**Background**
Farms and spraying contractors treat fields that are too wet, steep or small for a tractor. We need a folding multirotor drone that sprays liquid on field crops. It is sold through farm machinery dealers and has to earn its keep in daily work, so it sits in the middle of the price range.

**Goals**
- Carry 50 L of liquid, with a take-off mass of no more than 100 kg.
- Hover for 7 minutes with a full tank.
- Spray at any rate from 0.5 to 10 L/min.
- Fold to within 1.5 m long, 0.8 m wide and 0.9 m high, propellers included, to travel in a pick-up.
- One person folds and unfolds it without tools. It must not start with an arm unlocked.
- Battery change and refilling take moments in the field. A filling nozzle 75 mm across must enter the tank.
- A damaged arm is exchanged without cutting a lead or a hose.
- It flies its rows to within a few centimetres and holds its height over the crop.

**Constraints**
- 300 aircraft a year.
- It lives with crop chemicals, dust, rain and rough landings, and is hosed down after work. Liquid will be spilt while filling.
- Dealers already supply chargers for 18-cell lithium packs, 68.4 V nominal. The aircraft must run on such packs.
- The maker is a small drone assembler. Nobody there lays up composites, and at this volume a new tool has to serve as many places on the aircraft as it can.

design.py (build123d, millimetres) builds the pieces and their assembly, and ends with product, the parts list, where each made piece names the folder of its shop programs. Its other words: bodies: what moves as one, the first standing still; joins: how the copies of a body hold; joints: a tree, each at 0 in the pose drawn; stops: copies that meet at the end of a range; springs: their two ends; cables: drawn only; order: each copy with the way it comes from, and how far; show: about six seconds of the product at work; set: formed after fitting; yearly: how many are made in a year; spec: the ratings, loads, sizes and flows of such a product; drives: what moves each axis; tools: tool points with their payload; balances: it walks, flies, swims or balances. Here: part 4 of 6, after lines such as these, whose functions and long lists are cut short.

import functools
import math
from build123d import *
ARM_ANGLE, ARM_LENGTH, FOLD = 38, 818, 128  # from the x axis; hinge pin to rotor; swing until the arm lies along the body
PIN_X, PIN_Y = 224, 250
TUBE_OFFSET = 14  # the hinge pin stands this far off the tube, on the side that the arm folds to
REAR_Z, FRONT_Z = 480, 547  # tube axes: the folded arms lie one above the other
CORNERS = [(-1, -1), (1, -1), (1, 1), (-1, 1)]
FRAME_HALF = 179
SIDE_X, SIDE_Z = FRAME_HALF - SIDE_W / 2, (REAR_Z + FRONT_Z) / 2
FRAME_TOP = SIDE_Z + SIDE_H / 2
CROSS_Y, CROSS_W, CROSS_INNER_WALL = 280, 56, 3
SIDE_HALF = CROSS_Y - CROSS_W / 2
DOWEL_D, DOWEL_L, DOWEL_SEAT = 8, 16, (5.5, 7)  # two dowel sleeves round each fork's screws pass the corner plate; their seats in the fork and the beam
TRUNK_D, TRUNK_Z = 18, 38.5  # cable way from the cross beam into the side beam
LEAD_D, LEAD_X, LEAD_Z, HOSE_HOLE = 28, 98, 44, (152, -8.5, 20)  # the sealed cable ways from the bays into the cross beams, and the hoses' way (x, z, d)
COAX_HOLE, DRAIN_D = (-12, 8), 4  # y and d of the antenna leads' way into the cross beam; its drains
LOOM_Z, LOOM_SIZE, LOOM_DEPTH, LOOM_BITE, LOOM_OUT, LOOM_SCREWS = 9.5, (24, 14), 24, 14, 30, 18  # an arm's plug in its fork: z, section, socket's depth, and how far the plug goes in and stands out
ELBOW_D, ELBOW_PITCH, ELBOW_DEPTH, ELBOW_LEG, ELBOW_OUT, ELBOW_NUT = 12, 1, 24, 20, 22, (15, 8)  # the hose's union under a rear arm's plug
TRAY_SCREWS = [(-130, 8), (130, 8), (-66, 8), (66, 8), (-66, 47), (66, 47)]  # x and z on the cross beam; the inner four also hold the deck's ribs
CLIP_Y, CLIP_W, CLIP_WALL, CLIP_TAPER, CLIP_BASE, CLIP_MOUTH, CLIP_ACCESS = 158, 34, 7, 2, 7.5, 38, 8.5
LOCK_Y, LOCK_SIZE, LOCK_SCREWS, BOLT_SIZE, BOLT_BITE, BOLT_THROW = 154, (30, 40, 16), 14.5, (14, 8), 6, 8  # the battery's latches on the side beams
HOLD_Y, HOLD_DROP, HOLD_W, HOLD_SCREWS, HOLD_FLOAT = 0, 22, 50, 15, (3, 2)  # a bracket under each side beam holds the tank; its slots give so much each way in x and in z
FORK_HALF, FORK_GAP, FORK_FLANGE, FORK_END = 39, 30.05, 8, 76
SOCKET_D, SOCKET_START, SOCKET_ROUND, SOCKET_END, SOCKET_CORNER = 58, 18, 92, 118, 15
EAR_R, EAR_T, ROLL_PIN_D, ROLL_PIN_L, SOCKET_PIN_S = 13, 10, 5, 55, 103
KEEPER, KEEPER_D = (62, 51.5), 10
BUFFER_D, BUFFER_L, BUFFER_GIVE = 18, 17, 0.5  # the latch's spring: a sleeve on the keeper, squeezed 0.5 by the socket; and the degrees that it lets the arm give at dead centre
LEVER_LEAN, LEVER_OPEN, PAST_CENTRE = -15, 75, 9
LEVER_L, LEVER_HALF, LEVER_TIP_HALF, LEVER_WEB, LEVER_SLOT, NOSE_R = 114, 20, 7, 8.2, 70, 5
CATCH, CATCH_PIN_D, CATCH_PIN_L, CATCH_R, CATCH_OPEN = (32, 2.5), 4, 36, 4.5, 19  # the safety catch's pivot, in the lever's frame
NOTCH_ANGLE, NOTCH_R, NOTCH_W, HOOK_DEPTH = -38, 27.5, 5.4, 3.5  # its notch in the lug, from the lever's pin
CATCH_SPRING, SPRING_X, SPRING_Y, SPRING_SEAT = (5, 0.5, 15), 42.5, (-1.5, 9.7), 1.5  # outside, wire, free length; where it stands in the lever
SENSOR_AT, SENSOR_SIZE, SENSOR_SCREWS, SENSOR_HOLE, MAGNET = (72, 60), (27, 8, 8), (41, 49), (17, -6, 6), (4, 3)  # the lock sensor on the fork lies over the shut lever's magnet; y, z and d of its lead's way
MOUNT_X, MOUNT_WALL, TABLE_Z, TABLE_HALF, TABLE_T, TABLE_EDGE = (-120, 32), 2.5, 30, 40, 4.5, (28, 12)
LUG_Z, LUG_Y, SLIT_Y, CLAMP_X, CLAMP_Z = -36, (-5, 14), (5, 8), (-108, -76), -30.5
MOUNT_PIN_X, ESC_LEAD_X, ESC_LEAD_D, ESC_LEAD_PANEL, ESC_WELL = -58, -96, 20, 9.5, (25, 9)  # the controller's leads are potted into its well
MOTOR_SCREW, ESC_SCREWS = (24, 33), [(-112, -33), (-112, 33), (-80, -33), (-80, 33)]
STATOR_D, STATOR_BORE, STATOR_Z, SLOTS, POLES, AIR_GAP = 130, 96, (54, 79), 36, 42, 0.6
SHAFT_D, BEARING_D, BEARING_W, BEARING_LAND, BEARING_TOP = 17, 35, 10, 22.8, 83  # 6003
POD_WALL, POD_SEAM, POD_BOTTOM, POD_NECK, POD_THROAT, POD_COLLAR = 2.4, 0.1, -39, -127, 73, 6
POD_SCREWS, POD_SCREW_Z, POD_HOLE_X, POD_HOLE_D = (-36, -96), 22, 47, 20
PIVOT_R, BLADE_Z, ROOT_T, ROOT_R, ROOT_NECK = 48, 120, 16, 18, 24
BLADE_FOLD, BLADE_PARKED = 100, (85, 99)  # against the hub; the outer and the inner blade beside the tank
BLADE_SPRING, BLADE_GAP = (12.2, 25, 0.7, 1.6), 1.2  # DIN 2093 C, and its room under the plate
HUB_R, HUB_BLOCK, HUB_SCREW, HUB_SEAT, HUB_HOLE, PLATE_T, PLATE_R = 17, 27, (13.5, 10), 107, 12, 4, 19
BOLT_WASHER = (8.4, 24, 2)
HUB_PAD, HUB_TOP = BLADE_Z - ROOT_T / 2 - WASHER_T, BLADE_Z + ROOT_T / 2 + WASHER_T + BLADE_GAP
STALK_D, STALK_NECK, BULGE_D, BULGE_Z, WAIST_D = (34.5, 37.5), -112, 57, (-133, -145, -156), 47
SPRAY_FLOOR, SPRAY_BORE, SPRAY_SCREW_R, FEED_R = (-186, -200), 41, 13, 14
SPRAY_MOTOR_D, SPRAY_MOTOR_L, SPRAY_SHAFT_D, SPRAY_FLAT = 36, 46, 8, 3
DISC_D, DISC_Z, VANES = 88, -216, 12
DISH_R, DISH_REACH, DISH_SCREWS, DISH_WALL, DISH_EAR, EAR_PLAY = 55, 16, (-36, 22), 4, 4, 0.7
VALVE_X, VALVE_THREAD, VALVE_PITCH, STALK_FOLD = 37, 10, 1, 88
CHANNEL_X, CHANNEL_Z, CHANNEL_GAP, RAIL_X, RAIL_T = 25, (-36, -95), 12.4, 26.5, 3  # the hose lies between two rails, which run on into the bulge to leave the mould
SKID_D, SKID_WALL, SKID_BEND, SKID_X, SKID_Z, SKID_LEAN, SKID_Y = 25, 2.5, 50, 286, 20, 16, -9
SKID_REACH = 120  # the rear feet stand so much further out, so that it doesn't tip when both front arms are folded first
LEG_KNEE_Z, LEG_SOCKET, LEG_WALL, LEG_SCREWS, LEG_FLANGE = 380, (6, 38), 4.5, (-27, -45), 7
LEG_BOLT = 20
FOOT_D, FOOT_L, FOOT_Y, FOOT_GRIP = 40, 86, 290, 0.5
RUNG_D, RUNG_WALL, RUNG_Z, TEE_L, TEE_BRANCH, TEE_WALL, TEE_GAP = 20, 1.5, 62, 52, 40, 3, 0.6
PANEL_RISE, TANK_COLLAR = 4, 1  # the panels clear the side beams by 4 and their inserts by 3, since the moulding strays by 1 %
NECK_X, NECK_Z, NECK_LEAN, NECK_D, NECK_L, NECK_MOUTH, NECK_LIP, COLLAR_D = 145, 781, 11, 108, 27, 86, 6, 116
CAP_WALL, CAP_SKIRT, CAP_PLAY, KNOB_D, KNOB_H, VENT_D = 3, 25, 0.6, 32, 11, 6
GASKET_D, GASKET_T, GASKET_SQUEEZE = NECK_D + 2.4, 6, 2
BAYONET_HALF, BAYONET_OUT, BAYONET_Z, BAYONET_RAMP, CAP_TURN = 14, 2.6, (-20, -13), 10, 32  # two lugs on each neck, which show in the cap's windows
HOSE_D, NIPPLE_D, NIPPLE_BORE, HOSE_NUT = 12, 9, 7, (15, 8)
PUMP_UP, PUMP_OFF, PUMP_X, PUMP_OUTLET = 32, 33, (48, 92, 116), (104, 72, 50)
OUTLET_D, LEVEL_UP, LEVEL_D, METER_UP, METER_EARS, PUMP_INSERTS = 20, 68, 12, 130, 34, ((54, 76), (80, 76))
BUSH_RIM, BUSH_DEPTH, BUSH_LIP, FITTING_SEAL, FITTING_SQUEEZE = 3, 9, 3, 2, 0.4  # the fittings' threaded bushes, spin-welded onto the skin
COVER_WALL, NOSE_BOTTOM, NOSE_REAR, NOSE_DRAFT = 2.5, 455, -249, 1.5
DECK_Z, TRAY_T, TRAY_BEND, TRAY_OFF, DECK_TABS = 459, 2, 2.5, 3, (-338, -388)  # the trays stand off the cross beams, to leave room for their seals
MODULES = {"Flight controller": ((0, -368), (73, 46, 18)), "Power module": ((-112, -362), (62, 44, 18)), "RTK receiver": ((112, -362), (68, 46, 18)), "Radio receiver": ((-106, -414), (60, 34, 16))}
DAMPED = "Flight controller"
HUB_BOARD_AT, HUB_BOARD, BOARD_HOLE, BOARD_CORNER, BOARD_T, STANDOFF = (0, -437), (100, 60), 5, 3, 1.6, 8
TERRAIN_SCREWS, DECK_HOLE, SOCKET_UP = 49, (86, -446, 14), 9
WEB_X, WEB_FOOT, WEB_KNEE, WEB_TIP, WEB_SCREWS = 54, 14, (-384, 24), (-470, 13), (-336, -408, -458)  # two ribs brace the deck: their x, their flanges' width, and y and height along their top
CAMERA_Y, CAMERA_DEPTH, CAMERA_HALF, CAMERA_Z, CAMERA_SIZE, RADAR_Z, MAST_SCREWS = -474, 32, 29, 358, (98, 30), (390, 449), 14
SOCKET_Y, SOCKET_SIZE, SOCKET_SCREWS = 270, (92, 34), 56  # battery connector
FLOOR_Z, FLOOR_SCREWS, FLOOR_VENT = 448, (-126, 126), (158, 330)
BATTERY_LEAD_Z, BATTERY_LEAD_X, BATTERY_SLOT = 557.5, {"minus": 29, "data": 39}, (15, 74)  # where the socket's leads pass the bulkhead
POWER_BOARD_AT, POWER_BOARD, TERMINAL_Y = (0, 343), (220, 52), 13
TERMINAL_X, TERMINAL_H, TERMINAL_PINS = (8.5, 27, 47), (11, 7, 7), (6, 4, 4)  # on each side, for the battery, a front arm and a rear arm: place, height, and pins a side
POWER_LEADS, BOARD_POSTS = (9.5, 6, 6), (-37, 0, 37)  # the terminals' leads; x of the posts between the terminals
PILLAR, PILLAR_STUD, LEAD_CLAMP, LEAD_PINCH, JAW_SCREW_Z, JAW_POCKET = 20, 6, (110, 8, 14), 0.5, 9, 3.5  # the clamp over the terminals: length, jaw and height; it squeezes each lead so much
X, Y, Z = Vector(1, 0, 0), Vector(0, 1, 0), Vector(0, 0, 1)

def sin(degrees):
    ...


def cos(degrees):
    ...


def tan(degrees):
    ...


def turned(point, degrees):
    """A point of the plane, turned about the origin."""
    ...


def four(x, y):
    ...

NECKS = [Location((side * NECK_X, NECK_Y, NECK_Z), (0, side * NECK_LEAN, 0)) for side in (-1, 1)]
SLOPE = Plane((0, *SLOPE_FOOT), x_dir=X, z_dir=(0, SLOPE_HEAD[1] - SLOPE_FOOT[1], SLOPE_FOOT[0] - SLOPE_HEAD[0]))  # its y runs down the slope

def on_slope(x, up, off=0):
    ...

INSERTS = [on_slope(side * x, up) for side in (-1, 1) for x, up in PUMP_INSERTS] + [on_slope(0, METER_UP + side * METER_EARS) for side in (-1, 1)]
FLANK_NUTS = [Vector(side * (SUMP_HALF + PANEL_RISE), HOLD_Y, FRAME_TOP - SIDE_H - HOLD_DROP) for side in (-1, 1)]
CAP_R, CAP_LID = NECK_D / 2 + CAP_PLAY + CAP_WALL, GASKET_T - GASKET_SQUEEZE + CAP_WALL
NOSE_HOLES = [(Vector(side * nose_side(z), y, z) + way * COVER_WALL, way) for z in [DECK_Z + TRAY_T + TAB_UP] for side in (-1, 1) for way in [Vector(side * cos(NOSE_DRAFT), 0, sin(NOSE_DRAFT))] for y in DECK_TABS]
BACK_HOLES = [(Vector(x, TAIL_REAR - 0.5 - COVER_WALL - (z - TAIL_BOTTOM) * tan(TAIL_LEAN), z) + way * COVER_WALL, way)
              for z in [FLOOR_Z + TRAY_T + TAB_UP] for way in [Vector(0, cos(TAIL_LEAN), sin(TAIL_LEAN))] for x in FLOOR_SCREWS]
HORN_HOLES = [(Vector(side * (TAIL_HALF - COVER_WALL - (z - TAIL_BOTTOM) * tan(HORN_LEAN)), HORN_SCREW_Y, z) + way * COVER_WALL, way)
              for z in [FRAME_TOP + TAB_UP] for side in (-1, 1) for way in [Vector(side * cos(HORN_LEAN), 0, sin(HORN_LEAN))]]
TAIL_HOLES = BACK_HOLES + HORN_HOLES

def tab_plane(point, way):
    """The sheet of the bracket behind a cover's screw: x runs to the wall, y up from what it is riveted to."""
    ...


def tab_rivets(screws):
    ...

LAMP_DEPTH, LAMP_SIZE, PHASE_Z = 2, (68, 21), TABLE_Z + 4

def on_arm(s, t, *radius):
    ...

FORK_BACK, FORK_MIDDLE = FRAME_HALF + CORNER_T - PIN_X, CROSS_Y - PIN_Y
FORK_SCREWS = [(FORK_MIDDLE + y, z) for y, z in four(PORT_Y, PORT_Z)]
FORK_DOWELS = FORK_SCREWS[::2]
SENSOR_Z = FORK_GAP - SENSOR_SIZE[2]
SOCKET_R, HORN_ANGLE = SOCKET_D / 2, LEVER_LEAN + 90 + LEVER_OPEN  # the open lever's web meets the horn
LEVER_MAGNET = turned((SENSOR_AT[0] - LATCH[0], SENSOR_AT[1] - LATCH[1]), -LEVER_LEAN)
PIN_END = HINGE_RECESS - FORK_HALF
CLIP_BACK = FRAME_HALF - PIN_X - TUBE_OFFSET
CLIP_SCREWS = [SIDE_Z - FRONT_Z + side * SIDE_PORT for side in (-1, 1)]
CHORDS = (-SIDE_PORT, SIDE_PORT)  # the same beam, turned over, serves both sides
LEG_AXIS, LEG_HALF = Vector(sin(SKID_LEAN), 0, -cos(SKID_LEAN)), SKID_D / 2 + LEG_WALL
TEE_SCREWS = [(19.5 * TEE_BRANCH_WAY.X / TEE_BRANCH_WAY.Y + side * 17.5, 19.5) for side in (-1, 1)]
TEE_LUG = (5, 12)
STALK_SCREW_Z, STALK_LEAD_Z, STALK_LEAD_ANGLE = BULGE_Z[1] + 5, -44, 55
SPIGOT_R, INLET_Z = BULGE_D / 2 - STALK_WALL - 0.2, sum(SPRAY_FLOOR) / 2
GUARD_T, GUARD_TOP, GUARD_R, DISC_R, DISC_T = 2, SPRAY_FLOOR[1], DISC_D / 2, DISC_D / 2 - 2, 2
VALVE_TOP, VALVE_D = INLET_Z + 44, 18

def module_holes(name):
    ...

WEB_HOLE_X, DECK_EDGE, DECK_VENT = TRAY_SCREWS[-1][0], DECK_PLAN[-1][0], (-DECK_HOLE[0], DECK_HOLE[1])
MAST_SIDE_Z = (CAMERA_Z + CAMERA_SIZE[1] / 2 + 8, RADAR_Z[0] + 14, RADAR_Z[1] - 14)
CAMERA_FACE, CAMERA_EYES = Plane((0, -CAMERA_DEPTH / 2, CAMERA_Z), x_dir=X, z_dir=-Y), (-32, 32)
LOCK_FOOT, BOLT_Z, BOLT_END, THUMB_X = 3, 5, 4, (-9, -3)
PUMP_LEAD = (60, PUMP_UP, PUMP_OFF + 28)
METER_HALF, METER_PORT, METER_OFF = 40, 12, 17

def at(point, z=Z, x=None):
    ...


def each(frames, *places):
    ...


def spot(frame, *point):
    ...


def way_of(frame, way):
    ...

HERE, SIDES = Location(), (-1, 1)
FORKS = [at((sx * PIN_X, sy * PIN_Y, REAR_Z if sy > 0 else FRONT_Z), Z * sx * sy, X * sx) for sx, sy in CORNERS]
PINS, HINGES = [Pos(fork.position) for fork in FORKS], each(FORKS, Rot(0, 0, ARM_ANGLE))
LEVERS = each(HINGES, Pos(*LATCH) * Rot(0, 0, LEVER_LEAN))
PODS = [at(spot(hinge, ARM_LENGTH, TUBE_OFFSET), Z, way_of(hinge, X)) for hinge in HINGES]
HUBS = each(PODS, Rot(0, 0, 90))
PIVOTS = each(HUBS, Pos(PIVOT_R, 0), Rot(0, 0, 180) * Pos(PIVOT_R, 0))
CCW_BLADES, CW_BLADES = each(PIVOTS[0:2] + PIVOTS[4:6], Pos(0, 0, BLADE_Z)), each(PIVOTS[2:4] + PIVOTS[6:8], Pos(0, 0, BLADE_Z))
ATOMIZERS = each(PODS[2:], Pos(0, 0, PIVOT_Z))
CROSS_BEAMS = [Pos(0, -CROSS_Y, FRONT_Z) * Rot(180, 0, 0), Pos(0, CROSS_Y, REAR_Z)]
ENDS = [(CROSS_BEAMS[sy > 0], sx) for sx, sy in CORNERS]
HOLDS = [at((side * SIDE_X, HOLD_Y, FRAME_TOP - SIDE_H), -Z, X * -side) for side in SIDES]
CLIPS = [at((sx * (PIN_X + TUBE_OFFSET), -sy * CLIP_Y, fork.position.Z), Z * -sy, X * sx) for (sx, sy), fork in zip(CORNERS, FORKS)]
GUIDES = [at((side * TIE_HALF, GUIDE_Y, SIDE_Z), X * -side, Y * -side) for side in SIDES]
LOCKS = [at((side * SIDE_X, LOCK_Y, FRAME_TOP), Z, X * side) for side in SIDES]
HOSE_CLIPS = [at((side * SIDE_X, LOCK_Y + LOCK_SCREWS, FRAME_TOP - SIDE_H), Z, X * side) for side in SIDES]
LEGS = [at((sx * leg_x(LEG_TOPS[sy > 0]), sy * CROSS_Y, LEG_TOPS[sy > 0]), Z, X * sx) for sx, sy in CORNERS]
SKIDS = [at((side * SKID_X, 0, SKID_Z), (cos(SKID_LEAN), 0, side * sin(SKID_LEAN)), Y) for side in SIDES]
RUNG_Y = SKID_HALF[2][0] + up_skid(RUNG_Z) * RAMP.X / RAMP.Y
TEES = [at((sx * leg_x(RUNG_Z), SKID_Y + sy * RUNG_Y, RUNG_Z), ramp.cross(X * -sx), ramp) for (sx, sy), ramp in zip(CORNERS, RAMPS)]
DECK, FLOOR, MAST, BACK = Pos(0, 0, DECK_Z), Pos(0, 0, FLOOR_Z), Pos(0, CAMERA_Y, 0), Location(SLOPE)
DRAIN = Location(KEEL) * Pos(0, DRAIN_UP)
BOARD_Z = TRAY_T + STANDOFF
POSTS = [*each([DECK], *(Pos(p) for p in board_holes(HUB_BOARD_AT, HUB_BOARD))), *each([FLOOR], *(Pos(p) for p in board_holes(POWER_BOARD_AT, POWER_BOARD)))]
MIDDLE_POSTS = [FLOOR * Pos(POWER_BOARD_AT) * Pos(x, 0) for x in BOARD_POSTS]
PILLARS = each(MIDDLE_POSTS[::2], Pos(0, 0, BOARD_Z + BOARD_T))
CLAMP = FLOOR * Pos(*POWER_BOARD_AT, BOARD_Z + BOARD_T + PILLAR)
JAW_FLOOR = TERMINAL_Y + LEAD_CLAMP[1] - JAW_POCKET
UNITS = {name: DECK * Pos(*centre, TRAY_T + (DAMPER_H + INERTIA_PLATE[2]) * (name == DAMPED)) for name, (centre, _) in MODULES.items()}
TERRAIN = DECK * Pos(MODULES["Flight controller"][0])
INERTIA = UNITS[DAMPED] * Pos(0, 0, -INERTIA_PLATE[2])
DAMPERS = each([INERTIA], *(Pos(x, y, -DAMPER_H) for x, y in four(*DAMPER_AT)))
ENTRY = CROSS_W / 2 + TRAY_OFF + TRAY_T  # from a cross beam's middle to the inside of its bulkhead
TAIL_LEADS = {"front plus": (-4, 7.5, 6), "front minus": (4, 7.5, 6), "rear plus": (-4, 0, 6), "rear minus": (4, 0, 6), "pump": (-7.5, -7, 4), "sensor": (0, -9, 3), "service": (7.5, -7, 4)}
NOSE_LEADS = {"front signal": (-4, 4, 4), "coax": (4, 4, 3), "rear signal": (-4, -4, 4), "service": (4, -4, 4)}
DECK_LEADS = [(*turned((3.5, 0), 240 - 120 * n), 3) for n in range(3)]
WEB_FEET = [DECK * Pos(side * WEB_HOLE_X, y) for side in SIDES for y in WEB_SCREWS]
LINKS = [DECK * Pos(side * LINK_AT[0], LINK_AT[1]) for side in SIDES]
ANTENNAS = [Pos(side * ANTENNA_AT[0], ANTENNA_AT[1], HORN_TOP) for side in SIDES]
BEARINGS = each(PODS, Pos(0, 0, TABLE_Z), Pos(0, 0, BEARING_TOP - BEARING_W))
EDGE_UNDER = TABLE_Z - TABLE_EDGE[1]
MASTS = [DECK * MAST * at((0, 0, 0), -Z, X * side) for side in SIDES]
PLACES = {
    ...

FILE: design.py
    "Fork sleeve": each(FORKS, *(at((FORK_BACK + DOWEL_SEAT[0], y, z), -X) for y, z in FORK_DOWELS)),
    "Lock sensor": HINGES,
    "Sensor screw": each(HINGES, *(Pos(SENSOR_AT[0], t, FORK_HALF) for t in SENSOR_SCREWS)),
    "Fork screw": each(FORKS, *(at((FORK_BACK + FORK_FLANGE, y, z), X) for y, z in FORK_SCREWS)),
    "Keeper pin": each(FORKS, Pos(*on_arm(*KEEPER), -FORK_HALF - 1)),
    "Keeper buffer": each(FORKS, Pos(*on_arm(*KEEPER), -BUFFER_L / 2)),
    "Hinge pin": PINS,
    "Hinge washer": each(PINS, at((0, 0, PIN_END), -Z)),
    "Hinge screw": each(PINS, at((0, 0, PIN_END - 1.6), -Z)),
    "Arm clip": CLIPS,
    "Clip screw": each(CLIPS, *(at((CLIP_BACK + CLIP_BASE, 0, z), X) for z in CLIP_SCREWS)),
    "Battery guide": GUIDES,
    "Guide screw": each(GUIDES, *(Pos(0, y, 3) for y in CHORDS)),
    "Battery latch": LOCKS,
    "Battery bolt": LOCKS,
    "Lock screw": each(LOCKS, *(Pos(0, side * LOCK_SCREWS, LOCK_FOOT) for side in SIDES)),
    "Hose clip": HOSE_CLIPS,
    "Hose clip screw": each(HOSE_CLIPS, at(Z * -LOCK_FOOT, -Z)),
    "Leg bracket": LEGS,
    "Bracket screw": each(LEGS, *(at((x, 0, -LEG_FLANGE), -Z) for x in LEG_SCREWS)),
    "Leg bolt": [at(spot(leg, LEG_AXIS * LEG_BOLT) + Y * sy * LEG_HALF, Y * sy) for leg, (_, sy) in zip(LEGS, CORNERS)],
    "Leg nut": [at(spot(leg, LEG_AXIS * LEG_BOLT) - Y * sy * LEG_HALF, Y * -sy) for leg, (_, sy) in zip(LEGS, CORNERS)],
    "Skid": SKIDS,
    "Foot": each(SKIDS, *(at((SKID_Y + side * FOOT_Y + SKID_REACH * (side > 0), 0, 0), X) for side in SIDES)),
    "Cross tube": [Pos(0, SKID_Y + side * RUNG_Y, RUNG_Z) for side in SIDES],
    "Tee body": TEES,
    "Tee cap": TEES,
    "Tee screw": each(TEES, *(Pos(x, y, TEE_LUG[0]) for x, y in TEE_SCREWS)),
    "Arm socket": HINGES,
    "Hinge bush": each(HINGES, *(at(Z * side * SOCKET_R, Z * side) for side in SIDES)),
    "Latch lever": LEVERS,
    "Latch pin": each(LEVERS, Pos(0, 0, -LEVER_HALF)),
    "Lever magnet": each(LEVERS, Pos(*LEVER_MAGNET, LEVER_HALF - MAGNET[1])),
    "Latch catch": LEVERS,
    "Catch pin": each(LEVERS, Pos(*CATCH, -CATCH_PIN_L / 2)),
    "Catch spring": each(LEVERS, at((SPRING_X, SPRING_Y[0], 0), Y)),
    "Arm tube": PODS,
    "Socket spring pin": each(HINGES, Pos(SOCKET_PIN_S, TUBE_OFFSET)),
    "Motor mount": PODS,
    "Mount spring pin": each(PODS, at((MOUNT_PIN_X, 0, 0), Y)),
    "Clamp screw": each(PODS, *(at((x, LUG_Y[1], CLAMP_Z), Y) for x in CLAMP_X)),
    "Arm grommet": each(PODS, Pos(ESC_LEAD_X, 0, TABLE_Z)),
    "Motor base": PODS,
    "Motor screw": each(PODS, *(at((x, y, EDGE_UNDER), -Z) for x, y in four(*MOTOR_SCREW))),
    "Stator": PODS,
    "Bearing outer ring": BEARINGS,
    "Bearing inner ring": BEARINGS,
    "Bearing spacer": each(PODS, Pos(0, 0, TABLE_Z + BEARING_W)),
    "Motor shaft": HUBS,
    "Motor cap": HUBS,
    "Magnet ring": HUBS,
    "Shaft collar": each(PODS, Pos(0, 0, TABLE_Z - 3)),
    "Collar screw": each(PODS, at((0, 0, TABLE_Z - 3), -Z)),
    "Speed controller": PODS,
    "Arm lamp": PODS,
    "Controller screw": each(PODS, *(at((x, y, EDGE_UNDER), -Z) for x, y in ESC_SCREWS)),
    "Pod left": PODS,
    "Pod right": PODS,
    "Pod screw": each(PODS, *(at((x, side * (TABLE_HALF + 2.2), POD_SCREW_Z), Y * side) for side in SIDES for x in POD_SCREWS)),
    "Hub": HUBS,
    "Hub screw": each(HUBS, *(Pos(x, y, HUB_SEAT) for x, y in four(*HUB_SCREW))),
    "Hub plate": each(HUBS, Pos(0, 0, HUB_TOP)),
    "Blade sleeve": each(PIVOTS, Pos(0, 0, HUB_PAD)),
    "Lower blade washer": each(PIVOTS, Pos(0, 0, HUB_PAD)),
    "Upper blade washer": each(PIVOTS, Pos(0, 0, BLADE_Z + ROOT_T / 2)),
    "Blade spring": each(PIVOTS, Pos(0, 0, HUB_TOP - BLADE_GAP)),
    "Blade bolt washer": each(PIVOTS, Pos(0, 0, HUB_TOP + PLATE_T)),
    "Blade bolt": each(PIVOTS, Pos(0, 0, HUB_TOP + PLATE_T + BOLT_WASHER[2])),
    "Blade CCW": CCW_BLADES,
    "Blade CW": CW_BLADES,
    "Spar CCW": CCW_BLADES,
    "Spar CW": CW_BLADES,
    "Atomizer cover": PODS[2:],
    "Atomizer cover screw": each(PODS[2:], *(at((x, 0, LUG_Z - 3), -Z) for x in DISH_SCREWS)),
    "Pivot barrel": each(ATOMIZERS, at((0, 0, 0), Y, X)),
    "Pivot shaft": each(ATOMIZERS, at((0, 0, 0), Y, X)),
    "Pivot pin": each(ATOMIZERS, at((0, 0, 0), X)),
    "Atomizer stalk": ATOMIZERS,
    "Stalk screw": each(ATOMIZERS, *(at((0, side * BULGE_D / 2, STALK_SCREW_Z), Y * side) for side in SIDES)),
    "Atomizer body": ATOMIZERS,
    "Atomizer motor": ATOMIZERS,
    "Atomizer rotor": ATOMIZERS,
    "Drip valve": ATOMIZERS,
    "Disc guard": ATOMIZERS,
    "Guard screw": each(ATOMIZERS, *(at((0, side * SPRAY_SCREW_R, SPRAY_FLOOR[1] - GUARD_T), -Z) for side in SIDES)),
    "Spray disc": ATOMIZERS,
    "Disc washer": each(ATOMIZERS, at(Z * DISC_Z, -Z)),
    "Disc screw": each(ATOMIZERS, at(Z * (DISC_Z - 1), -Z)),
    "Tank": [HERE],
    "Tank cap": NECKS,
    "Cap gasket": each(NECKS, Pos(0, 0, -GASKET_SQUEEZE)),
    "Vent valve": each(NECKS, Pos(0, 0, CAP_LID + KNOB_H)),
    "Tank nut": [at(point, SLOPE.z_dir) for point in INSERTS],
    "Flank nut": [at(point, X * side) for point, side in zip(FLANK_NUTS, SIDES)],
    "Flank screw": [at(point + X * side * (TANK_COLLAR + TRAY_T), X * side) for point, side in zip(FLANK_NUTS, SIDES)],
    "Tank bracket": HOLDS,
    "Tank bracket screw": each(HOLDS, *(Pos(0, side * HOLD_SCREWS, TRAY_T) for side in SIDES)),
    "Outlet bush": [BACK * Pos(0, -PUMP_UP), DRAIN],
    "Level switch bush": [BACK * Pos(0, -LEVEL_UP)],
    "Outlet": [BACK * Pos(0, -PUMP_UP)],
    "Level switch": [BACK * Pos(0, -LEVEL_UP)],
    "Outlet seal": [BACK * Pos(0, -PUMP_UP, BUSH_LIP)],
    "Level switch seal": [BACK * Pos(0, -LEVEL_UP, BUSH_LIP)],
    "Drain cock": [DRAIN],
    "Drain seal": [DRAIN * Pos(0, 0, BUSH_LIP)],
    "Pump left": [BACK],
    "Pump right": [BACK],
    "Pump impeller": [BACK * at((side * PUMP_X[0], -PUMP_UP, PUMP_OFF), X * side) for side in SIDES],
    "Flow meter": [BACK * Pos(0, -METER_UP)],
    "Tank screw": [at(point + SLOPE.z_dir * 4, SLOPE.z_dir) for point in INSERTS],
    "Avionics deck": [DECK],
    "Deck rib left": [DECK * at((-WEB_X, 0, TRAY_T), -X, -Y)],
    "Deck rib right": [DECK * at((WEB_X, 0, TRAY_T), X, Y)],
    "Rib nut": each(WEB_FEET, Pos(0, 0, 2 * TRAY_T)),
    "Rib foot screw": each(WEB_FEET, at((0, 0, 0), -Z)),
    "Rib screw": each(CROSS_BEAMS[:1], *(at((x, ENTRY + TRAY_T, z), Y) for x, z in TRAY_SCREWS[2:])),
    "Tail floor": [FLOOR],
    "Tray screw": [beam * at((x, ENTRY, z), Y) for beam, screws in zip(CROSS_BEAMS, (TRAY_SCREWS[:2], TRAY_SCREWS)) for x, z in screws],
    "Standoff": each(POSTS, Pos(0, 0, TRAY_T)),
    "Standoff screw": each(POSTS, at((0, 0, 0), -Z)),
    "Board screw": each(POSTS, Pos(0, 0, BOARD_Z + BOARD_T)),
    "Middle standoff": each(MIDDLE_POSTS, Pos(0, 0, TRAY_T)),
    "Middle standoff screw": each(MIDDLE_POSTS, at((0, 0, 0), -Z)),
    "Middle board screw": [MIDDLE_POSTS[1] * Pos(0, 0, BOARD_Z + BOARD_T)],
    "Pillar": PILLARS,
    "Pillar screw": each(PILLARS, Pos(0, 0, PILLAR + 3)),
    "Lead clamp": [CLAMP],
    "Clamp jaw": [CLAMP, CLAMP * Rot(0, 0, 180)],
    "Jaw screw": [CLAMP * at((x, JAW_FLOOR, JAW_SCREW_Z), Y, X) for x in BOARD_POSTS],
    "Jaw nut": [CLAMP * at((x, -JAW_FLOOR, JAW_SCREW_Z), -Y, X) for x in BOARD_POSTS],
    "Cover bracket": [Location(tab_plane(*screw)) for screw in NOSE_HOLES + TAIL_HOLES],

    "Bracket rivet": [at(point - Z * TRAY_T, -Z) for point in tab_rivets(NOSE_HOLES + BACK_HOLES)] + [at(point + Z * TRAY_T) for point in tab_rivets(HORN_HOLES)],
    "Bay vent": [tray * at(point, -Z) for tray, point in ((DECK, DECK_VENT), (FLOOR, FLOOR_VENT))],
    "Hub board": [DECK * Pos(*HUB_BOARD_AT, BOARD_Z)],
    "Power board": [FLOOR * Pos(*POWER_BOARD_AT, BOARD_Z)],
    **{name: [place] for name, place in UNITS.items()},
    "Module screw": [place * at((x, y, -TRAY_T), -Z) for name, place in UNITS.items() if name != DAMPED for x, y in module_holes(name)],
    "Damper": DAMPERS,
    "Inertia plate": [INERTIA],
    "Inertia plate screw": [INERTIA * at(hole, -Z) for hole in module_holes(DAMPED)],
    "Damper screw": each(DAMPERS, at(Z * -TRAY_T, -Z)),
    "Link antenna": LINKS,
    "Link antenna nut": each(LINKS, Pos(0, 0, TRAY_T)),
    "Terrain radar": [TERRAIN],
    "Radar screw": [TERRAIN * Pos(side * TERRAIN_SCREWS, 0, TRAY_T) for side in SIDES],
    "Camera bracket": MASTS,
    "Mast nut": each(MASTS, Pos(MAST_SCREWS, 0, TRAY_T)),
    "Mast screw": [DECK * MAST * Pos(side * MAST_SCREWS, 0, TRAY_T) for side in SIDES],
    "Obstacle radar": [MAST],
    "Camera": [MAST],
    "Camera lamp": [MAST * Location(CAMERA_FACE) * Pos(x, 0) for x in CAMERA_EYES],
    "Camera screw": [MAST * at((side * (CAMERA_HALF + TRAY_T), 0, z), X * side) for side in SIDES for z in MAST_SIDE_Z],
    "Nose cover": [HERE],
    "Nose seal": [HERE],
    "Nose nut": [at(point - way * (COVER_WALL + TRAY_T), -way) for point, way in NOSE_HOLES],
    "Nose screw": [at(*hole) for hole in NOSE_HOLES],
    "Tail housing": [HERE],
    "Tail seal": [HERE],
    "Tail nut": [at(point - way * (COVER_WALL + TRAY_T), -way) for point, way in TAIL_HOLES],
    "Tail screw": [at(*hole) for hole in TAIL_HOLES],
    "Antenna": ANTENNAS,
    "Antenna nut": each(ANTENNAS, at(Z * -COVER_WALL, -Z)),
    "Battery socket": [HERE],
    "Battery contacts": [HERE],
    "Socket seal": [HERE],
    "Socket screw": [Pos(side * SOCKET_SCREWS, CROSS_Y, FRAME_TOP + 4) for side in SIDES],
    "Battery": [HERE],
}


def copies(pieces, k=0, of=1):
    """The copies of these pieces (names, parted by commas) in the k-th of so many like assemblies."""
    return [f"{piece}-{n + 1}" for piece in pieces.split(", ") for count in [len(PLACES[piece]) // of] for n in range(k * count, (k + 1) * count)]


def place_of(copy):
    piece, number = copy.rsplit("-", 1)
    return PLACES[piece][int(number) - 1]


def put(pieces, k=0, of=1, way=Z, travel=30):
    """Steps that bring these copies in, each from the side that way names in its own frame."""
    steps = {}
    for copy in copies(pieces, k, of):
        steps.setdefault(tuple(listed(way_of(place_of(copy), way))), []).append(copy)
    return [{"put": names, "from": list(side), "travel": travel} for side, names in steps.items()]


def spar_of(blade):
    return blade.replace("Blade", "Spar")


def group(name, steps, way, travel):
    return [{"group": name, "steps": steps}, {"put": ["@" + name], "from": listed(way), "travel": travel}]


# ---- Cables and hoses

ARMS = ["front left", "front right", "rear right", "rear left"]
HANDS = ["left", "right"]
# Plugs on the two boards, from each board's middle
HUB_PLUGS = {**{name: (x, 24) for name, x in (("front left", -30), ("throttle", -17), ("controller", -2), ("spray", 15), ("front right", 30))}, "rear left": (-45, 14), "rear right": (45, 14),
             **{name: (-35 + 14 * n, -24) for n, name in enumerate(("supply", "radio", "camera", "obstacle radar", "terrain radar", "RTK"))}}
POWER_PLUGS = {"left pump": (-63, 0), "right pump": (63, 0), "level switch": (-85, 14), "flow meter": (85, 14), "spray": (96, 0), "avionics": (-96, 0), "battery data": (74, -19)}
PLUG_H = 5
TRUNK_LANES = {"plus": (-3.2, 0.5), "minus": (3.2, 0.5), "signal": (-2.6, -4.8), "service": (2.6, -4.8), "coax": (0, 5.2)}  # x and z in the trunk's holes; the loom's braided sleeve is left out
LOOM_LANES = {"signal": -8.5, "plus": -2.5, "minus": 4.5, "lock": 10.5, "hose": 0}  # y in an arm's plug and its socket
ARM_LANES = {"plus": (21, 8), "minus": (28.5, 7), "signal": (21, 15), "hose": (23.5, -9.5)}  # t and z in an arm's tube, clear of the spring pin
COIL_R, COIL_S, COIL_PITCH, COIL_TURNS, COIL_START = 21, 144, 128, 4, {"hose": -70, "minus": 10, "plus": 55, "signal": 100}
RED, BLACK_LEAD, CLEAR_HOSE = "#b3201a rubber", "black rubber", "#e8e8e2 plastic"
CABLES = []


def listed(vector):
    return [round(v, 4) for v in Vector(vector)]


def cable(d, finish, *runs):
    """A cable through corners, each bent to a little over three diameters; a run is a body and its corners."""
    corners = [(body, Vector(point)) for body, points in runs for point in points]
    ways = [(b - a).normalized() for (_, a), (_, b) in zip(corners, corners[1:])]
    through = [(*corners[0], ways[0])]
    for (body, point), before, after in zip(corners[1:], ways, ways[1:]):
        reach = max(3.1 * d * tan(before.get_angle(after) / 2), 2)
        through += [(body, point - before * reach, before), (body, point + after * reach, after)]
    through.append((*corners[-1], ways[-1]))
    CABLES.append({"d": d, "finish": finish, "through": [[body, listed(point), listed(way)] for body, point, way in through]})


def hub_plug(name, height):
    """A plug on the hub board, and the corner above it."""
    point = spot(PLACES["Hub board"][0], *HUB_PLUGS[name], BOARD_T + PLUG_H)
    return [point, Vector(point.X, point.Y, height)]


def power_plug(name, height):
    point = spot(PLACES["Power board"][0], *POWER_PLUGS[name], BOARD_T + PLUG_H)
    return [point, Vector(point.X, point.Y, height)]


def terminal(side, n, pole, height):
    """The lead ends on top of the terminal; its ring lug and screw are left out"""
    point = spot(PLACES["Power board"][0], side * TERMINAL_X[n], -TERMINAL_Y if pole == "plus" else TERMINAL_Y, BOARD_T + TERMINAL_H[n])
    return [point, Vector(point.X, point.Y, height)]


def unit_plug(name, x, side, height):
    """The way down from that height into one of a unit's sockets."""
    y = MODULES[name][1][1] / 2
    out = spot(UNITS[name], x, side * (y + 11), SOCKET_UP)
    return [Vector(out.X, out.Y, height), out, spot(UNITS[name], x, side * (y - 3), SOCKET_UP)]


def trunk(side, lane, rear, front):
    """From y = rear through both cross beams and a side beam to y = front."""
    x, z = side * (SIDE_X + TRUNK_LANES[lane][0]), TRUNK_LANES[lane][1]
    return [(x, y, height + z) for y, height in ((rear, REAR_Z + TRUNK_Z), (SIDE_HALF - 40, REAR_Z + TRUNK_Z), (40 - SIDE_HALF, FRONT_Z - TRUNK_Z), (front, FRONT_Z - TRUNK_Z))]


def entry(side, way, lead, y):
    """A point in line with that lead's hole in a bulkhead, so far from the middle; way is -1 in the nose and 1 in the tail."""
    x, z, _ = (TAIL_LEADS if way > 0 else NOSE_LEADS)[lead]
    return Vector(side * (LEAD_X + x), way * y, z + (REAR_Z + LEAD_Z if way > 0 else FRONT_Z - LEAD_Z))


def in_beam(k, x, y, z):
    """A point at that corner, in its cross beam's frame."""
    beam, side = ENDS[k]
    return spot(beam, side * x, y, z)


def in_line(k, lane, x):
    """A point in line with a lead of the arm's plug, or with the hose's union."""
    return in_beam(k, x, LOOM_LANES[lane], HOSE_HOLE[1] if lane == "hose" else LOOM_Z)


def coiled(k, lane):
    """From the fork along the tube in a loose coil, which pays out 130 of slack when the arm and its atomizer fold."""
    mouth = in_line(k, lane, PIN_X + (SOCKET_START + 2 - (FORK_MIDDLE + LOOM_LANES[lane]) * sin(ARM_ANGLE)) / cos(ARM_ANGLE))
    corners = [turned((COIL_R - 3 * (n in (0, 4 * COIL_TURNS)), 0), COIL_START[lane] + 90 * n) for n in range(4 * COIL_TURNS + 1)]
    return [mouth, spot(HINGES[k], SOCKET_PIN_S + 9, ARM_LANES[lane][0]) + Z * ARM_LANES[lane][1], *(spot(HINGES[k], COIL_S + n * COIL_PITCH / 4, TUBE_OFFSET + t) + Z * z for n, (t, z) in enumerate(corners))]


def to_controller(k, lane):
    """From the arm's plug to the well in which the lead is potted."""
    hand = CORNERS[k][0] * CORNERS[k][1]
    x, y, z = {"plus": (1, -3.3, 6), "minus": (1, 3.3, 6), "signal": (-5, 0, 12.5)}[lane]
    return (("frame", [in_line(k, lane, FRAME_HALF + LOOM_OUT)]),
            (f"{ARMS[k]} arm", [*coiled(k, lane), *(spot(PODS[k], *p) for p in ((-128, hand * y, z), (ESC_LEAD_X + x, hand * y, z), (ESC_LEAD_X + x, hand * y, TABLE_Z + ESC_WELL[1])))]))


SOCKET_BACK, LOOM_BACK, OVER_CLAMP = SOCKET_Y + SOCKET_SIZE[1] / 2, FRAME_HALF - LOOM_DEPTH, CLAMP.position.Z + LEAD_CLAMP[2] + 9.5
for side in SIDES:
    for pole, x, y in (("plus", TERMINAL_X[0], 367), ("minus", BATTERY_LEAD_X["minus"], 334)):
        cable(POWER_LEADS[0], RED if pole == "plus" else BLACK_LEAD, ("frame", [*terminal(side, 0, pole, OVER_CLAMP), (side * x, y, BATTERY_LEAD_Z), (side * x, SOCKET_BACK, BATTERY_LEAD_Z)]))
cable(3, BLACK_LEAD, ("frame", [*power_plug("battery data", 530), *((BATTERY_LEAD_X["data"], y, BATTERY_LEAD_Z) for y in (324.5, SOCKET_BACK))]))
for k, (sx, sy) in enumerate(CORNERS):
    arm, end = ARMS[k], ARMS[k].split()[0]
    for n, pole in enumerate(("plus", "minus")):
        lead, y = f"{end} {pole}", CROSS_Y + LOOM_LANES[pole]
        bay = entry(sx, 1, lead, 335 + 11 * n)
        way = [*terminal(sx, 1 + (sy > 0), pole, bay.Z), bay, entry(sx, 1, lead, y)]
        if sy < 0:  # through the side beam, then a loop in the front cross beam
            way += [*trunk(sx, pole, y, -y), *(in_beam(k, 75, LOOM_LANES[pole], z) for z in (TRUNK_Z - TRUNK_LANES[pole][1], -5))]
        cable(POWER_LEADS[1], BLACK_LEAD, ("frame", [*way, in_line(k, pole, 140), in_line(k, pole, LOOM_BACK)]))
        cable(POWER_LEADS[1], BLACK_LEAD, *to_controller(k, pole))
    bay = entry(sx, -1, f"{end} signal", 372 + 14 * (sy > 0))
    if sy < 0:
        way = [entry(sx, -1, "front signal", 294), in_beam(k, 108, LOOM_LANES["signal"], 21), in_line(k, "signal", 135)]
    else:
        way = trunk(sx, "signal", CROSS_Y - 12, -286)[::-1]
        way = [entry(sx, -1, "rear signal", 286), *way, (sx * 122, *way[-1][1:]), in_line(k, "signal", 122)]
    cable(4, BLACK_LEAD, ("frame", [*hub_plug(arm, bay.Z), bay, *way, in_line(k, "signal", LOOM_BACK)]))
    cable(4, BLACK_LEAD, *to_controller(k, "signal"))
    cheek = [spot(HINGES[k], s, SENSOR_SCREWS[0] + dt, SENSOR_Z + SENSOR_SIZE[2] / 2) for s, dt in ((SENSOR_AT[0] - SENSOR_SIZE[1] / 2, 3), (24, 0))]
    drop = in_beam(k, 203, *SENSOR_HOLE[:2])
    cable(2.5, BLACK_LEAD, ("frame", [*cheek, (drop.X, drop.Y, cheek[1].Z), drop, in_beam(k, 146, *SENSOR_HOLE[:2]), in_line(k, "lock", 146), in_line(k, "lock", LOOM_BACK)]))
    for angle in (170, 180, 190):
        winding = turned((STATOR_D / 2 - 8, 0), angle)
        cable(5, BLACK_LEAD, (f"{arm} arm", [spot(PODS[k], *p) for p in ((*turned((POD_THROAT + 0.5, 0), angle), PHASE_Z), (*winding, PHASE_Z), (*winding, STATOR_Z[0] - 4))]))

for n, side in enumerate(SIDES):
    k, hand = 3 - n, HANDS[n]
    arm, pod, stalk, slope = f"{ARMS[k]} arm", lambda *p: spot(PODS[k], *p), lambda *p: spot(ATOMIZERS[k - 2], *p), lambda x, up, off: on_slope(side * x, up, off)
    beside, hose_z = -side * 4, REAR_Z + HOSE_HOLE[1]
    cable(HOSE_D, CLEAR_HOSE, ("frame", [slope(22, PUMP_UP, PUMP_OFF), slope(PUMP_X[0] - 12, PUMP_UP, PUMP_OFF)]))
    cable(HOSE_D, CLEAR_HOSE, ("frame", [slope(*PUMP_OUTLET), slope(PUMP_OUTLET[0], METER_UP - METER_PORT, PUMP_OUTLET[2]), slope(METER_HALF + 14, METER_UP - METER_PORT, METER_OFF), slope(METER_HALF, METER_UP - METER_PORT, METER_OFF)]))
    rise = slope(FRAME_HALF - ELBOW_DEPTH, METER_UP + METER_PORT, METER_OFF)
    cable(HOSE_D, CLEAR_HOSE, ("frame", [slope(METER_HALF, METER_UP + METER_PORT, METER_OFF), rise, (rise.X, rise.Y, hose_z), (rise.X, CROSS_Y - ELBOW_LEG, hose_z)]))
    cable(HOSE_D, CLEAR_HOSE, ("frame", [in_line(k, "hose", FRAME_HALF + ELBOW_OUT)]),
          (arm, [*coiled(k, "hose"), pod(-124, -beside, -9.5), pod(POD_HOLE_X + 3, 0, -9.5), pod(POD_HOLE_X + 3, 0, -60)]),
          (f"{ARMS[k]} atomizer", [*(stalk(CHANNEL_X, 0, z) for z in CHANNEL_Z), stalk(VALVE_X, 0, VALVE_TOP + 17), stalk(VALVE_X, 0, VALVE_TOP)]))
    cable(4, BLACK_LEAD, (arm, [pod(ESC_LEAD_X + 6.5, 0, TABLE_Z + ESC_WELL[1]), pod(ESC_LEAD_X + 6.5, 0, 14), pod(ESC_LEAD_X + 6.5, 2 * beside, -7), pod(-30, 2 * beside, -7),
                                pod(POD_HOLE_X - 4, 2 * beside, -7), pod(POD_HOLE_X - 4, 44, 16), pod(POD_HOLE_X - 6, 44, -19), pod(POD_HOLE_X - 5, 6, -22), pod(POD_HOLE_X - 5, 6, -65)]),
          (f"{ARMS[k]} atomizer", [stalk(*turned((34, 0), STALK_LEAD_ANGLE), STALK_LEAD_Z), stalk(0, 0, STALK_LEAD_Z), stalk(0, 0, SPRAY_FLOOR[0] + SPRAY_MOTOR_L)]))
    beside_rail = ((7, STALK_LEAD_ANGLE, STALK_LEAD_Z - 3), (22, STALK_LEAD_ANGLE, STALK_LEAD_Z - 3), (23, 32, STALK_NECK), (32, 24, BULGE_Z[0]), (33, 24, VALVE_TOP - 12))
    cable(2.5, BLACK_LEAD, (f"{ARMS[k]} atomizer", [stalk(5, 5, SPRAY_FLOOR[0] + SPRAY_MOTOR_L), *(stalk(*turned((r, 0), angle), z) for r, angle, z in beside_rail), stalk(VALVE_X, VALVE_D / 2, INLET_Z + 18)]))
    sensor = ("level switch", "flow meter")[n]
    for name, lead, dz, end in ((f"{hand} pump", "pump", -2, [slope(PUMP_LEAD[0], PUMP_UP + 70, PUMP_LEAD[2] + 22), slope(*PUMP_LEAD[:2], PUMP_LEAD[2] + 22), slope(*PUMP_LEAD)]),
                                (sensor, "sensor", 2, [slope(0, (LEVEL_UP, METER_UP)[n], 70), slope(0, (LEVEL_UP, METER_UP)[n], (14, 30)[n])])):
        bay, x, z = entry(side, 1, lead, 327), side * (HOSE_HOLE[0] - 6.5), hose_z + dz
        cable(TAIL_LEADS[lead][2], BLACK_LEAD, ("frame", [*power_plug(name, bay.Z), bay, entry(side, 1, lead, 292), (bay.X, CROSS_Y - 8, z), (x, CROSS_Y - 8, z),
                                                          (x, rise.Y + 12 - dz, z), (x, rise.Y + 12 - dz, rise.Z + 34 - 3 * dz), *end]))
    coax, bay = trunk(side, "coax", CROSS_Y + COAX_HOLE[0], -293), entry(side, -1, "coax", (340, 326)[n])
    over = [(bay.X, -376, 524), *unit_plug("RTK receiver", 0, -1, 524)] if side < 0 else unit_plug("RTK receiver", 16, 1, bay.Z)
    cable(3, BLACK_LEAD, ("frame", [spot(ANTENNAS[n], 0, 0, -12), spot(ANTENNAS[n], 0, 0, -30), (*coax[0][:2], FRAME_TOP + 15), *coax, entry(side, -1, "coax", 293), bay, *over]))
    bay, nose = entry(side, 1, "service", 327), entry(side, -1, "service", (328.5, 340)[n])
    over = unit_plug("Power module", 0, 1, 0)[1:] if side < 0 else [(nose.X, -385, 516), *hub_plug("spray", 516)[::-1]]
    cable(4, (RED, BLACK_LEAD)[n], ("frame", [*power_plug(("avionics", "spray")[n], bay.Z), bay, entry(side, 1, "service", 291.5), *trunk(side, "service", 291.5, -291.5), entry(side, -1, "service", 291.5), nose, *over]))
    cable(3.5, BLACK_LEAD, ("frame", [spot(NECKS[n], side * x, 0, z) for x, z in ((KNOB_D / 2, CAP_LID + 6), (CAP_R + 14, CAP_LID + 6), (CAP_R + 14, -NECK_L - 9), (COLLAR_D / 2 - 0.5, -NECK_L - 9))]))

for plug, name, x, side, height in (("supply", "Power module", 16, -1, 494), ("radio", "Radio receiver", 0, -1, 489), ("RTK", "RTK receiver", -16, -1, 492),
                                    ("controller", DAMPED, 0, 1, 512), ("throttle", DAMPED, -16, 1, 512)):  # the flight controller's leads loop over it, to leave it free on its mounts
    cable(3, BLACK_LEAD, ("frame", [*hub_plug(plug, height), *unit_plug(name, x, side, height)]))
for side, link in zip(SIDES, LINKS):
    top, z = spot(link, 0, 0, 8), DECK_Z + 28
    cable(2, BLACK_LEAD, ("frame", [top, (top.X, top.Y, z), *([(70, -400, z), (-70, -400, z)] if side > 0 else []), *unit_plug("Radio receiver", 8 * side - 8, 1, z)]))
UNDER_DECK = DECK_Z - 14
for n, (plug, end) in enumerate((("camera", [(8, CAMERA_Y + 30, UNDER_DECK), (8, CAMERA_Y + 30, CAMERA_Z), (8, CAMERA_Y + CAMERA_DEPTH / 2, CAMERA_Z)]),
                                 ("obstacle radar", [(18, CAMERA_Y + 30, UNDER_DECK - 6), (18, CAMERA_Y + 30, 410), (18, CAMERA_Y + CAMERA_DEPTH / 2, 410)]),
                                 ("terrain radar", [(DECK_HOLE[0], -368, UNDER_DECK), (TERRAIN_SCREWS + 5.5, -368, UNDER_DECK)]))):
    x, y, _ = Vector(DECK_HOLE[:2]) + Vector(DECK_LEADS[n][:2])
    cable(3, BLACK_LEAD, ("frame", [*hub_plug(plug, 506 - 4 * n), (x, y, 506 - 4 * n), (x, y, UNDER_DECK), *end]))


# ---- Bodies, joints and the order of assembly

BLADES = [[f"Blade {'CW' if k % 2 else 'CCW'}-{k // 2 * 2 + n}" for n in (1, 2)] for k in range(4)]
BODIES, JOINS, JOINTS, STOPS, DRIVES, SPRINGS = {"frame": []}, [], [], [], [], []


def join(first, second, how, k=0, of=1):
    JOINS.extend([a, b, how] for a in copies(first, k, of) for b in copies(second, k, of))


def hinge(name, on, moves, frame, axis, **more):
    JOINTS.append({"name": name, "type": "hinge", "on": on, "moves": moves, "at": listed(frame.position), "axis": listed(way_of(frame, axis)), **more})


def stop(joint, angle, *between):
    STOPS.append({"joint": joint, "at": angle, "between": list(between)})


def corner_steps(k):
    """The plate goes on with the harness's socket; the fork's keeper and sleeves are pressed in on the bench. The plate's screws are tightened before the frame screws."""
    one, out = lambda pieces, way=Z, travel=30: put(pieces, k, 4, way, travel), way_of(FORKS[k], X)
    hose = [*put("Hose elbow", k - 2, 2, -Z), *({"put": [nut], "from": listed(out), "travel": 30} for nut in copies("Elbow nut", k - 2, 2))] if k > 1 else put("Plate blank", k, 2, travel=10)
    plate = [*one("Corner plate"), *one("Loom socket", -Z), *one("Loom socket screw"), *one("Sensor grommet", travel=10), *hose]
    fork = [*one("Hinge fork"), *one("Fork sleeve", Z, 10), *one("Keeper buffer", X), *one("Keeper pin", Z, 85), *one("Lock sensor", X), *one("Sensor screw")]
    return [*group(f"corner {k + 1}", plate, out, 40), *one("Corner pin", Z, 20), *one("Corner screw"), *group(f"fork {k + 1}", fork, out, 30), *one("Fork screw, Fork tie screw", Z, 110), *one("Loom plug", Z, 110)]


COVER_NUTS = copies("Nose nut, Tail nut")
NOSE_TABS, BACK_TABS, HORN_TABS = range(4), (4, 5), (6, 7)


def bracket_steps(brackets):
    """These of the covers' brackets get their nuts and are riveted on."""
    return [step for n in brackets for nut in [COVER_NUTS[n]] for step in (
        *group(f"cover bracket {n + 1}", [*put("Cover bracket", n, len(COVER_NUTS)), {"put": [nut], "from": listed(way_of(place_of(nut), Z)), "travel": 5}], Z, 30), *put("Bracket rivet", n, len(COVER_NUTS), travel=15))]


def seal_steps(tray):
    """A tray gets its vent, and its seal is pushed on round its edge."""
    return [*put("Bay vent", tray, 2, travel=10), {"put": copies(("Nose seal", "Tail seal")[tray]), "in_place": "wound"}]


def arm_steps(k):
    """Builds one arm on the bench and pins it into its fork. The controller's leads go down through the grommet and the tube one by one, and only then into their plug."""
    one = lambda pieces, way=Z, travel=30: put(pieces, k, 4, way, travel)
    bearing = lambda n, way: {"put": [f"Bearing outer ring-{2 * k + n}", f"Bearing inner ring-{2 * k + n}"], "from": listed(way), "travel": 20}
    bell = [*one("Motor cap"), *one("Motor shaft", Z, 75), *one("Magnet ring", -Z, 60)]
    motor = [*one("Motor base"), bearing(2, Z), *one("Bearing spacer", -Z, 50), bearing(1, -Z), *one("Stator", Z, 40), *group(f"bell {k + 1}", bell, Z, 65), *one("Shaft collar", -Z, 10), *one("Collar screw")]
    mount = [*one("Motor mount"), *group(f"motor {k + 1}", motor, Z, 20), *one("Motor screw")]
    lever = [*one("Latch lever"), *one("Lever magnet", Z, 10), *one("Catch spring", -Z), *one("Latch catch", -Y), *one("Catch pin", Z, 45)]
    hooked = [{"group": f"lever {k + 1}", "steps": lever}, {"put": [f"@lever {k + 1}"], "path": [listed(way_of(HINGES[k], move)) for move in (turned((6, 0), NOTCH_ANGLE), Y * 45)]}]
    arm = [*one("Arm socket"), *one("Hinge bush", Z, 15), *hooked, *one("Latch pin", Z, 45), *one("Arm tube", X, 100), *one("Socket spring pin", Z, 60),
           *group(f"drive {k + 1}", mount, way_of(PODS[k], X), 110), *one("Mount spring pin", Z, 70), *one("Clamp screw"), *one("Arm grommet", Z, 15), *one("Speed controller, Arm lamp", Z, 70), *one("Controller screw"),
           *one("Pod left", Y, 90), *one("Pod right", -Y, 90), *one("Pod screw", Z, 45)]
    return [*group(f"arm {k + 1}", arm, way_of(HINGES[k], X), 100), *one("Hinge pin", Z, 80), *one("Hinge washer", Z, 10), *one("Hinge screw")]


def atomizer_steps(k):
    one = lambda pieces, way=Z, travel=30: put(pieces, k, 2, way, travel)
    head = [*one("Atomizer body"), *one("Drip valve", X, 15), *one("Atomizer motor, Atomizer rotor", Z, 90), *one("Disc guard", -Z), *one("Guard screw"), *one("Spray disc", -Z, 20), *one("Disc washer", Z, 10), *one("Disc screw"),
            *one("Atomizer stalk", Z, 25), *one("Stalk screw")]
    return [*one("Atomizer cover", -Z), *one("Atomizer cover screw"), *group(f"atomizer {k + 1}", head, -Z, 45), *one("Pivot barrel, Pivot shaft", Z, 45), *one("Pivot pin", Z, 40)]


def blade_steps(blade):
    up = way_of(place_of(blade), Z)
    return group(f"{blade} moulded", [{"put": [spar_of(blade)]}, {"put": [blade], "from": listed(up), "travel": 30}], up, 30)


def cap_steps(k):
    axis = way_of(NECKS[k], Z)
    lined, fitted = group(f"{HANDS[k]} cap", [*put("Tank cap", k, 2), *put("Cap gasket", k, 2, -Z), *put("Vent valve", k, 2, Z, 15)], axis, 35)
    return [lined, {**fitted, "turn": {"at": listed(NECKS[k].position), "axis": listed(axis), "angle": CAP_TURN}}]


for k, arm in enumerate(ARMS):
    n, spin = k + 1, Z * (-1) ** k
    BODIES[f"{arm} arm"] = copies("Arm socket, Hinge bush, Arm tube, Arm grommet, Socket spring pin, Motor mount, Mount spring pin, Clamp screw, Motor base, Motor screw, Stator, Bearing outer ring, "
                                  "Speed controller, Arm lamp, Controller screw, Pod left, Pod right, Pod screw", k, 4)
    BODIES[f"{arm} lever"] = copies("Latch lever, Lever magnet, Latch pin, Catch pin, Catch spring", k, 4)
    BODIES[f"{arm} catch"] = copies("Latch catch", k, 4)
    BODIES[f"{arm} rotor"] = copies("Motor shaft, Motor cap, Magnet ring, Bearing inner ring, Bearing spacer, Shaft collar, Collar screw, Hub, Hub screw, Hub plate, Blade sleeve, "
                                    "Lower blade washer, Upper blade washer, Blade spring, Blade bolt washer, Blade bolt", k, 4)
    for first, second, how in (("Keeper pin", "Hinge fork", "press"), ("Hinge bush", "Arm socket", "press"), ("Latch pin", "Latch lever", "press"), ("Arm tube", "Arm socket", "glue"),
                               ("Keeper buffer", "Keeper pin", "press"), ("Catch pin", "Latch lever", "press"), ("Fork sleeve", "Hinge fork", "press"), ("Arm grommet", "Motor mount", "press"),
                               ("Lever magnet", "Latch lever", "glue"), ("Corner pin", "Corner plate", "press"), ("Sensor grommet", "Corner plate", "press"),
                               ("Socket spring pin", "Arm socket", "press"), ("Mount spring pin", "Motor mount", "press"), ("Motor mount", "Arm tube", "clamp"), ("Stator", "Motor base", "glue"),
                               ("Bearing outer ring", "Motor base", "press"), ("Bearing inner ring", "Motor shaft", "press"), ("Motor shaft", "Motor cap", "press"), ("Magnet ring", "Motor cap", "glue")):
        join(first, second, how, k, 4)
    for first, second in (("Collar screw", "Motor shaft"), ("Hub screw", "Motor cap"), ("Blade bolt", "Hub")):
        join(first, second, "glue", k, 4)  # thread locker; every other screw in metal has it too
    first = {f"{ARMS[3 - k]} latch": LEVER_OPEN, f"{ARMS[3 - k]} fold": FOLD} if k > 1 else {}  # a rear arm swings under the folded front arm
    # The latch holds the arm spread; folded, it is held by its clip
    hinge(f"{arm} fold", "frame", f"{arm} arm", HINGES[k], -Z, range=[-BUFFER_GIVE, FOLD], after={**first, f"{arm} latch": LEVER_OPEN}, holds_by=[f"Latch lever-{n}", f"Keeper pin-{n}"])
    hinge(f"{arm} latch", f"{arm} arm", f"{arm} lever", LEVERS[k], Z, range=[0, LEVER_OPEN], after={f"{arm} catch": CATCH_OPEN, f"{arm} fold": -BUFFER_GIVE}, holds_by=[f"Latch catch-{n}", f"Arm socket-{n}"])
    hinge(f"{arm} catch", f"{arm} lever", f"{arm} catch", LEVERS[k] * Pos(CATCH), Z, range=[0, CATCH_OPEN])
    SPRINGS.append({"copy": f"Catch spring-{n}", **{end: [f"{arm} {body}", listed(spot(LEVERS[k], SPRING_X, y))] for end, body, y in zip(("from", "to"), ("catch", "lever"), SPRING_Y)}})
    hinge(f"{arm} rotor", f"{arm} arm", f"{arm} rotor", HUBS[k] * Pos(0, 0, BEARING_TOP), spin)
    stop(f"{arm} fold", -BUFFER_GIVE, f"Arm socket-{n}", f"Keeper buffer-{n}")
    stop(f"{arm} fold", FOLD, f"Arm tube-{n}", f"Arm clip-{n}")  # its jaws give, and close behind the tube
    stop(f"{arm} latch", 0, f"Latch lever-{n}", f"Arm tube-{n}")
    stop(f"{arm} latch", LEVER_OPEN, f"Latch lever-{n}", f"Arm socket-{n}")
    for angle in (0, CATCH_OPEN):
        stop(f"{arm} catch", angle, f"Latch catch-{n}", f"Latch lever-{n}")
    DRIVES.append({"joint": f"{arm} rotor", "by": [f"Stator-{n}", f"Magnet ring-{n}"], "rated": 18, "peak": 32, "speed": 15000})
    for b, blade in enumerate(BLADES[k]):
        name = f"{arm} blade {b + 1}"
        BODIES[name] = [blade, spar_of(blade)]
        JOINS.append([*BODIES[name], "overmould"])
        hinge(name, f"{arm} rotor", name, place_of(blade), Z, range=[-BLADE_FOLD, BLADE_FOLD], holds_by=[f"Upper blade washer-{2 * k + b + 1}", blade])
        for side in SIDES:
            stop(name, side * BLADE_FOLD, blade, f"Hub-{n}")

for k, arm in enumerate(ARMS[2:]):
    n = k + 1
    BODIES[f"{arm} arm"] += copies("Atomizer cover, Atomizer cover screw, Pivot shaft", k, 2)
    BODIES[f"{arm} atomizer"] = copies("Pivot barrel, Pivot pin, Atomizer stalk, Stalk screw, Atomizer body, Atomizer motor, Drip valve, Disc guard, Guard screw", k, 2)
    BODIES[f"{arm} disc"] = copies("Atomizer rotor, Spray disc, Disc washer, Disc screw", k, 2)
    for first, second, how in (("Pivot shaft", "Atomizer cover", "press"), ("Pivot pin", "Atomizer stalk", "press"), ("Pivot pin", "Pivot barrel", "press"), ("Disc screw", "Atomizer rotor", "glue")):
        join(first, second, how, k, 2)
    hinge(f"{arm} atomizer", f"{arm} arm", f"{arm} atomizer", ATOMIZERS[k], Y, range=[0, STALK_FOLD], holds_by=[f"Pivot shaft-{n}", f"Pivot barrel-{n}"])
    hinge(f"{arm} disc", f"{arm} atomizer", f"{arm} disc", ATOMIZERS[k] * Pos(0, 0, SPRAY_FLOOR[0]), -Z)
    for angle in (0, STALK_FOLD):
        stop(f"{arm} atomizer", angle, f"Atomizer stalk-{n}", f"Atomizer cover-{n}")
    DRIVES.append({"joint": f"{arm} disc", "by": [f"Atomizer motor-{n}", f"Atomizer rotor-{n}"], "rated": 0.17, "peak": 0.3, "speed": 120000})

for k, hand in enumerate(HANDS):
    n = k + 1
    BODIES[f"{hand} impeller"] = [f"Pump impeller-{n}"]
    BODIES[f"{hand} cap"] = copies("Tank cap, Cap gasket, Vent valve", k, 2)
    hinge(f"{hand} pump", "frame", f"{hand} impeller", place_of(f"Pump impeller-{n}"), Z)
    hinge(f"{hand} cap", "frame", f"{hand} cap", NECKS[k], Z, range=[0, CAP_TURN], holds_by=[f"Cap gasket-{n}", "Tank-1"])  # a bayonet: turned open, it is lifted off
    for angle in (0, CAP_TURN):
        stop(f"{hand} cap", angle, f"Tank cap-{n}", "Tank-1")
    DRIVES.append({"joint": f"{hand} pump", "by": [f"Pump {hand}-1", f"Pump impeller-{n}"], "rated": 0.12, "peak": 0.25, "speed": 54000})
    BODIES[f"{hand} battery bolt"] = [f"Battery bolt-{n}"]
    JOINTS.append({"name": f"{hand} battery latch", "type": "slide", "on": "frame", "moves": f"{hand} battery bolt", "at": listed(spot(LOCKS[k], Z * BOLT_Z)), "axis": listed(way_of(LOCKS[k], X)), "range": [0, BOLT_THROW],
                   "holds_by": [f"Battery bolt-{n}", f"Battery latch-{n}"]})
    for travel in (0, BOLT_THROW):
        stop(f"{hand} battery latch", travel, f"Battery bolt-{n}", f"Battery latch-{n}")
    JOINS += [["Tank-1", f"Side beam-{n}", "rests"], ["Battery-1", f"Battery guide-{n}", "rests"]]
    join("Cap gasket, Vent valve", "Tank cap", "press", k, 2)
    join("Foot", "Skid", "press", k, 2)
for k, (sx, sy) in enumerate(CORNERS):
    JOINS += [[f"Tee {half}-{k + 1}", tube, "clamp"] for half in ("body", "cap") for tube in (f"Skid-{1 + (sx > 0)}", f"Cross tube-{1 + (sy > 0)}")]
join("Tank nut, Flank nut", "Tank", "press")  # hot, so that the plastic flows into the knurl
join("Outlet bush, Level switch bush", "Tank", "weld")
join("Deck grommet, Trunk grommet", "Avionics deck", "press")
join("Lead grommet, Battery grommet", "Tail floor", "press")
JOINS += [[grommet, "Cross beam-2", "press"] for grommet in copies("Hose grommet, Coax grommet")]
JOINS += [[nut, bracket, "press"] for nut, bracket in zip(COVER_NUTS, copies("Cover bracket"))]
for k in range(len(COVER_NUTS)):
    join("Bracket rivet", "Cover bracket", "stake", k, len(COVER_NUTS))
JOINS += [[rivet, "Cross beam-2", "stake"] for k in HORN_TABS for rivet in copies("Bracket rivet", k, len(COVER_NUTS))]
for k, (seal, tray) in enumerate((("Nose seal-1", "Avionics deck-1"), ("Tail seal-1", "Tail floor-1"))):
    JOINS += [[seal, tray, "clamp"], [f"Bay vent-{k + 1}", tray, "press"], [f"Plate blank-{k + 1}", f"Corner plate-{k + 1}", "press"]]
    join("Corner grommet, Beam grommet", "Cross beam", "press", k, 2)
    join("Cross rivet nut", "Cross beam", "stake", k, 2)
    join("Side rivet nut", "Side beam", "stake", k, 2)
    join("Mast nut", "Camera bracket", "press", k, 2)
    JOINS += [[nut, f"Deck rib {HANDS[k]}-1", "press"] for nut in copies("Rib nut", k, 2)]

GEAR = [*({"put": [foot], "along": f"Skid-{n // 2 + 1}"} for n, foot in enumerate(copies("Foot")))]
ORDER = [
    *put("Tie bar"), *put("Side beam", way=X), *put("Side rivet nut", travel=15), *put("Tie screw", travel=50),
    *(step for k, beam in enumerate(CROSS_BEAMS) for step in group(f"cross beam {k + 1}", [*put("Cross beam", k, 2), *put("Cross rivet nut", k, 2, travel=15), *put("Corner grommet, Beam grommet", k, 2, travel=10)], way_of(beam, Y), 30)), *put("Frame screw", travel=80),
    *(step for k in range(4) for step in corner_steps(k)), *put("Arm clip", way=X), *put("Clip screw", travel=100), *put("Battery guide"), *put("Guide screw"),
    *put("Battery latch, Battery bolt"), *put("Lock screw"), *put("Hose clip", way=-Z), *put("Hose clip screw"),
    *(step for k in range(2) for step in group(f"{HANDS[k]} skid", [
        *put("Skid", k, 2), *GEAR[2 * k:2 * k + 2], *(step for corner in ((0, 3), (1, 2))[k] for step in (*put("Leg bracket", corner, 4, -LEG_AXIS, 40), *put("Leg bolt", corner, 4, Z, 50), *put("Leg nut", corner, 4)))], -Z, 40)),
    *put("Bracket screw"), *put("Cross tube", way=Z, travel=40), *put("Tee body", way=-Z), *put("Tee cap"), *put("Tee screw"), *bracket_steps(HORN_TABS),
    *group("power tray", [
        *put("Tail floor"), *bracket_steps(BACK_TABS), *seal_steps(1), *put("Standoff", 1, 2), *put("Standoff screw", 1, 2), *put("Middle standoff"), *put("Middle standoff screw"),
        *put("Power board"), *put("Board screw", 1, 2), *put("Middle board screw, Pillar")], Y, 40), {"put": copies("Tray screw")[2:], "from": listed(Y), "travel": 30},
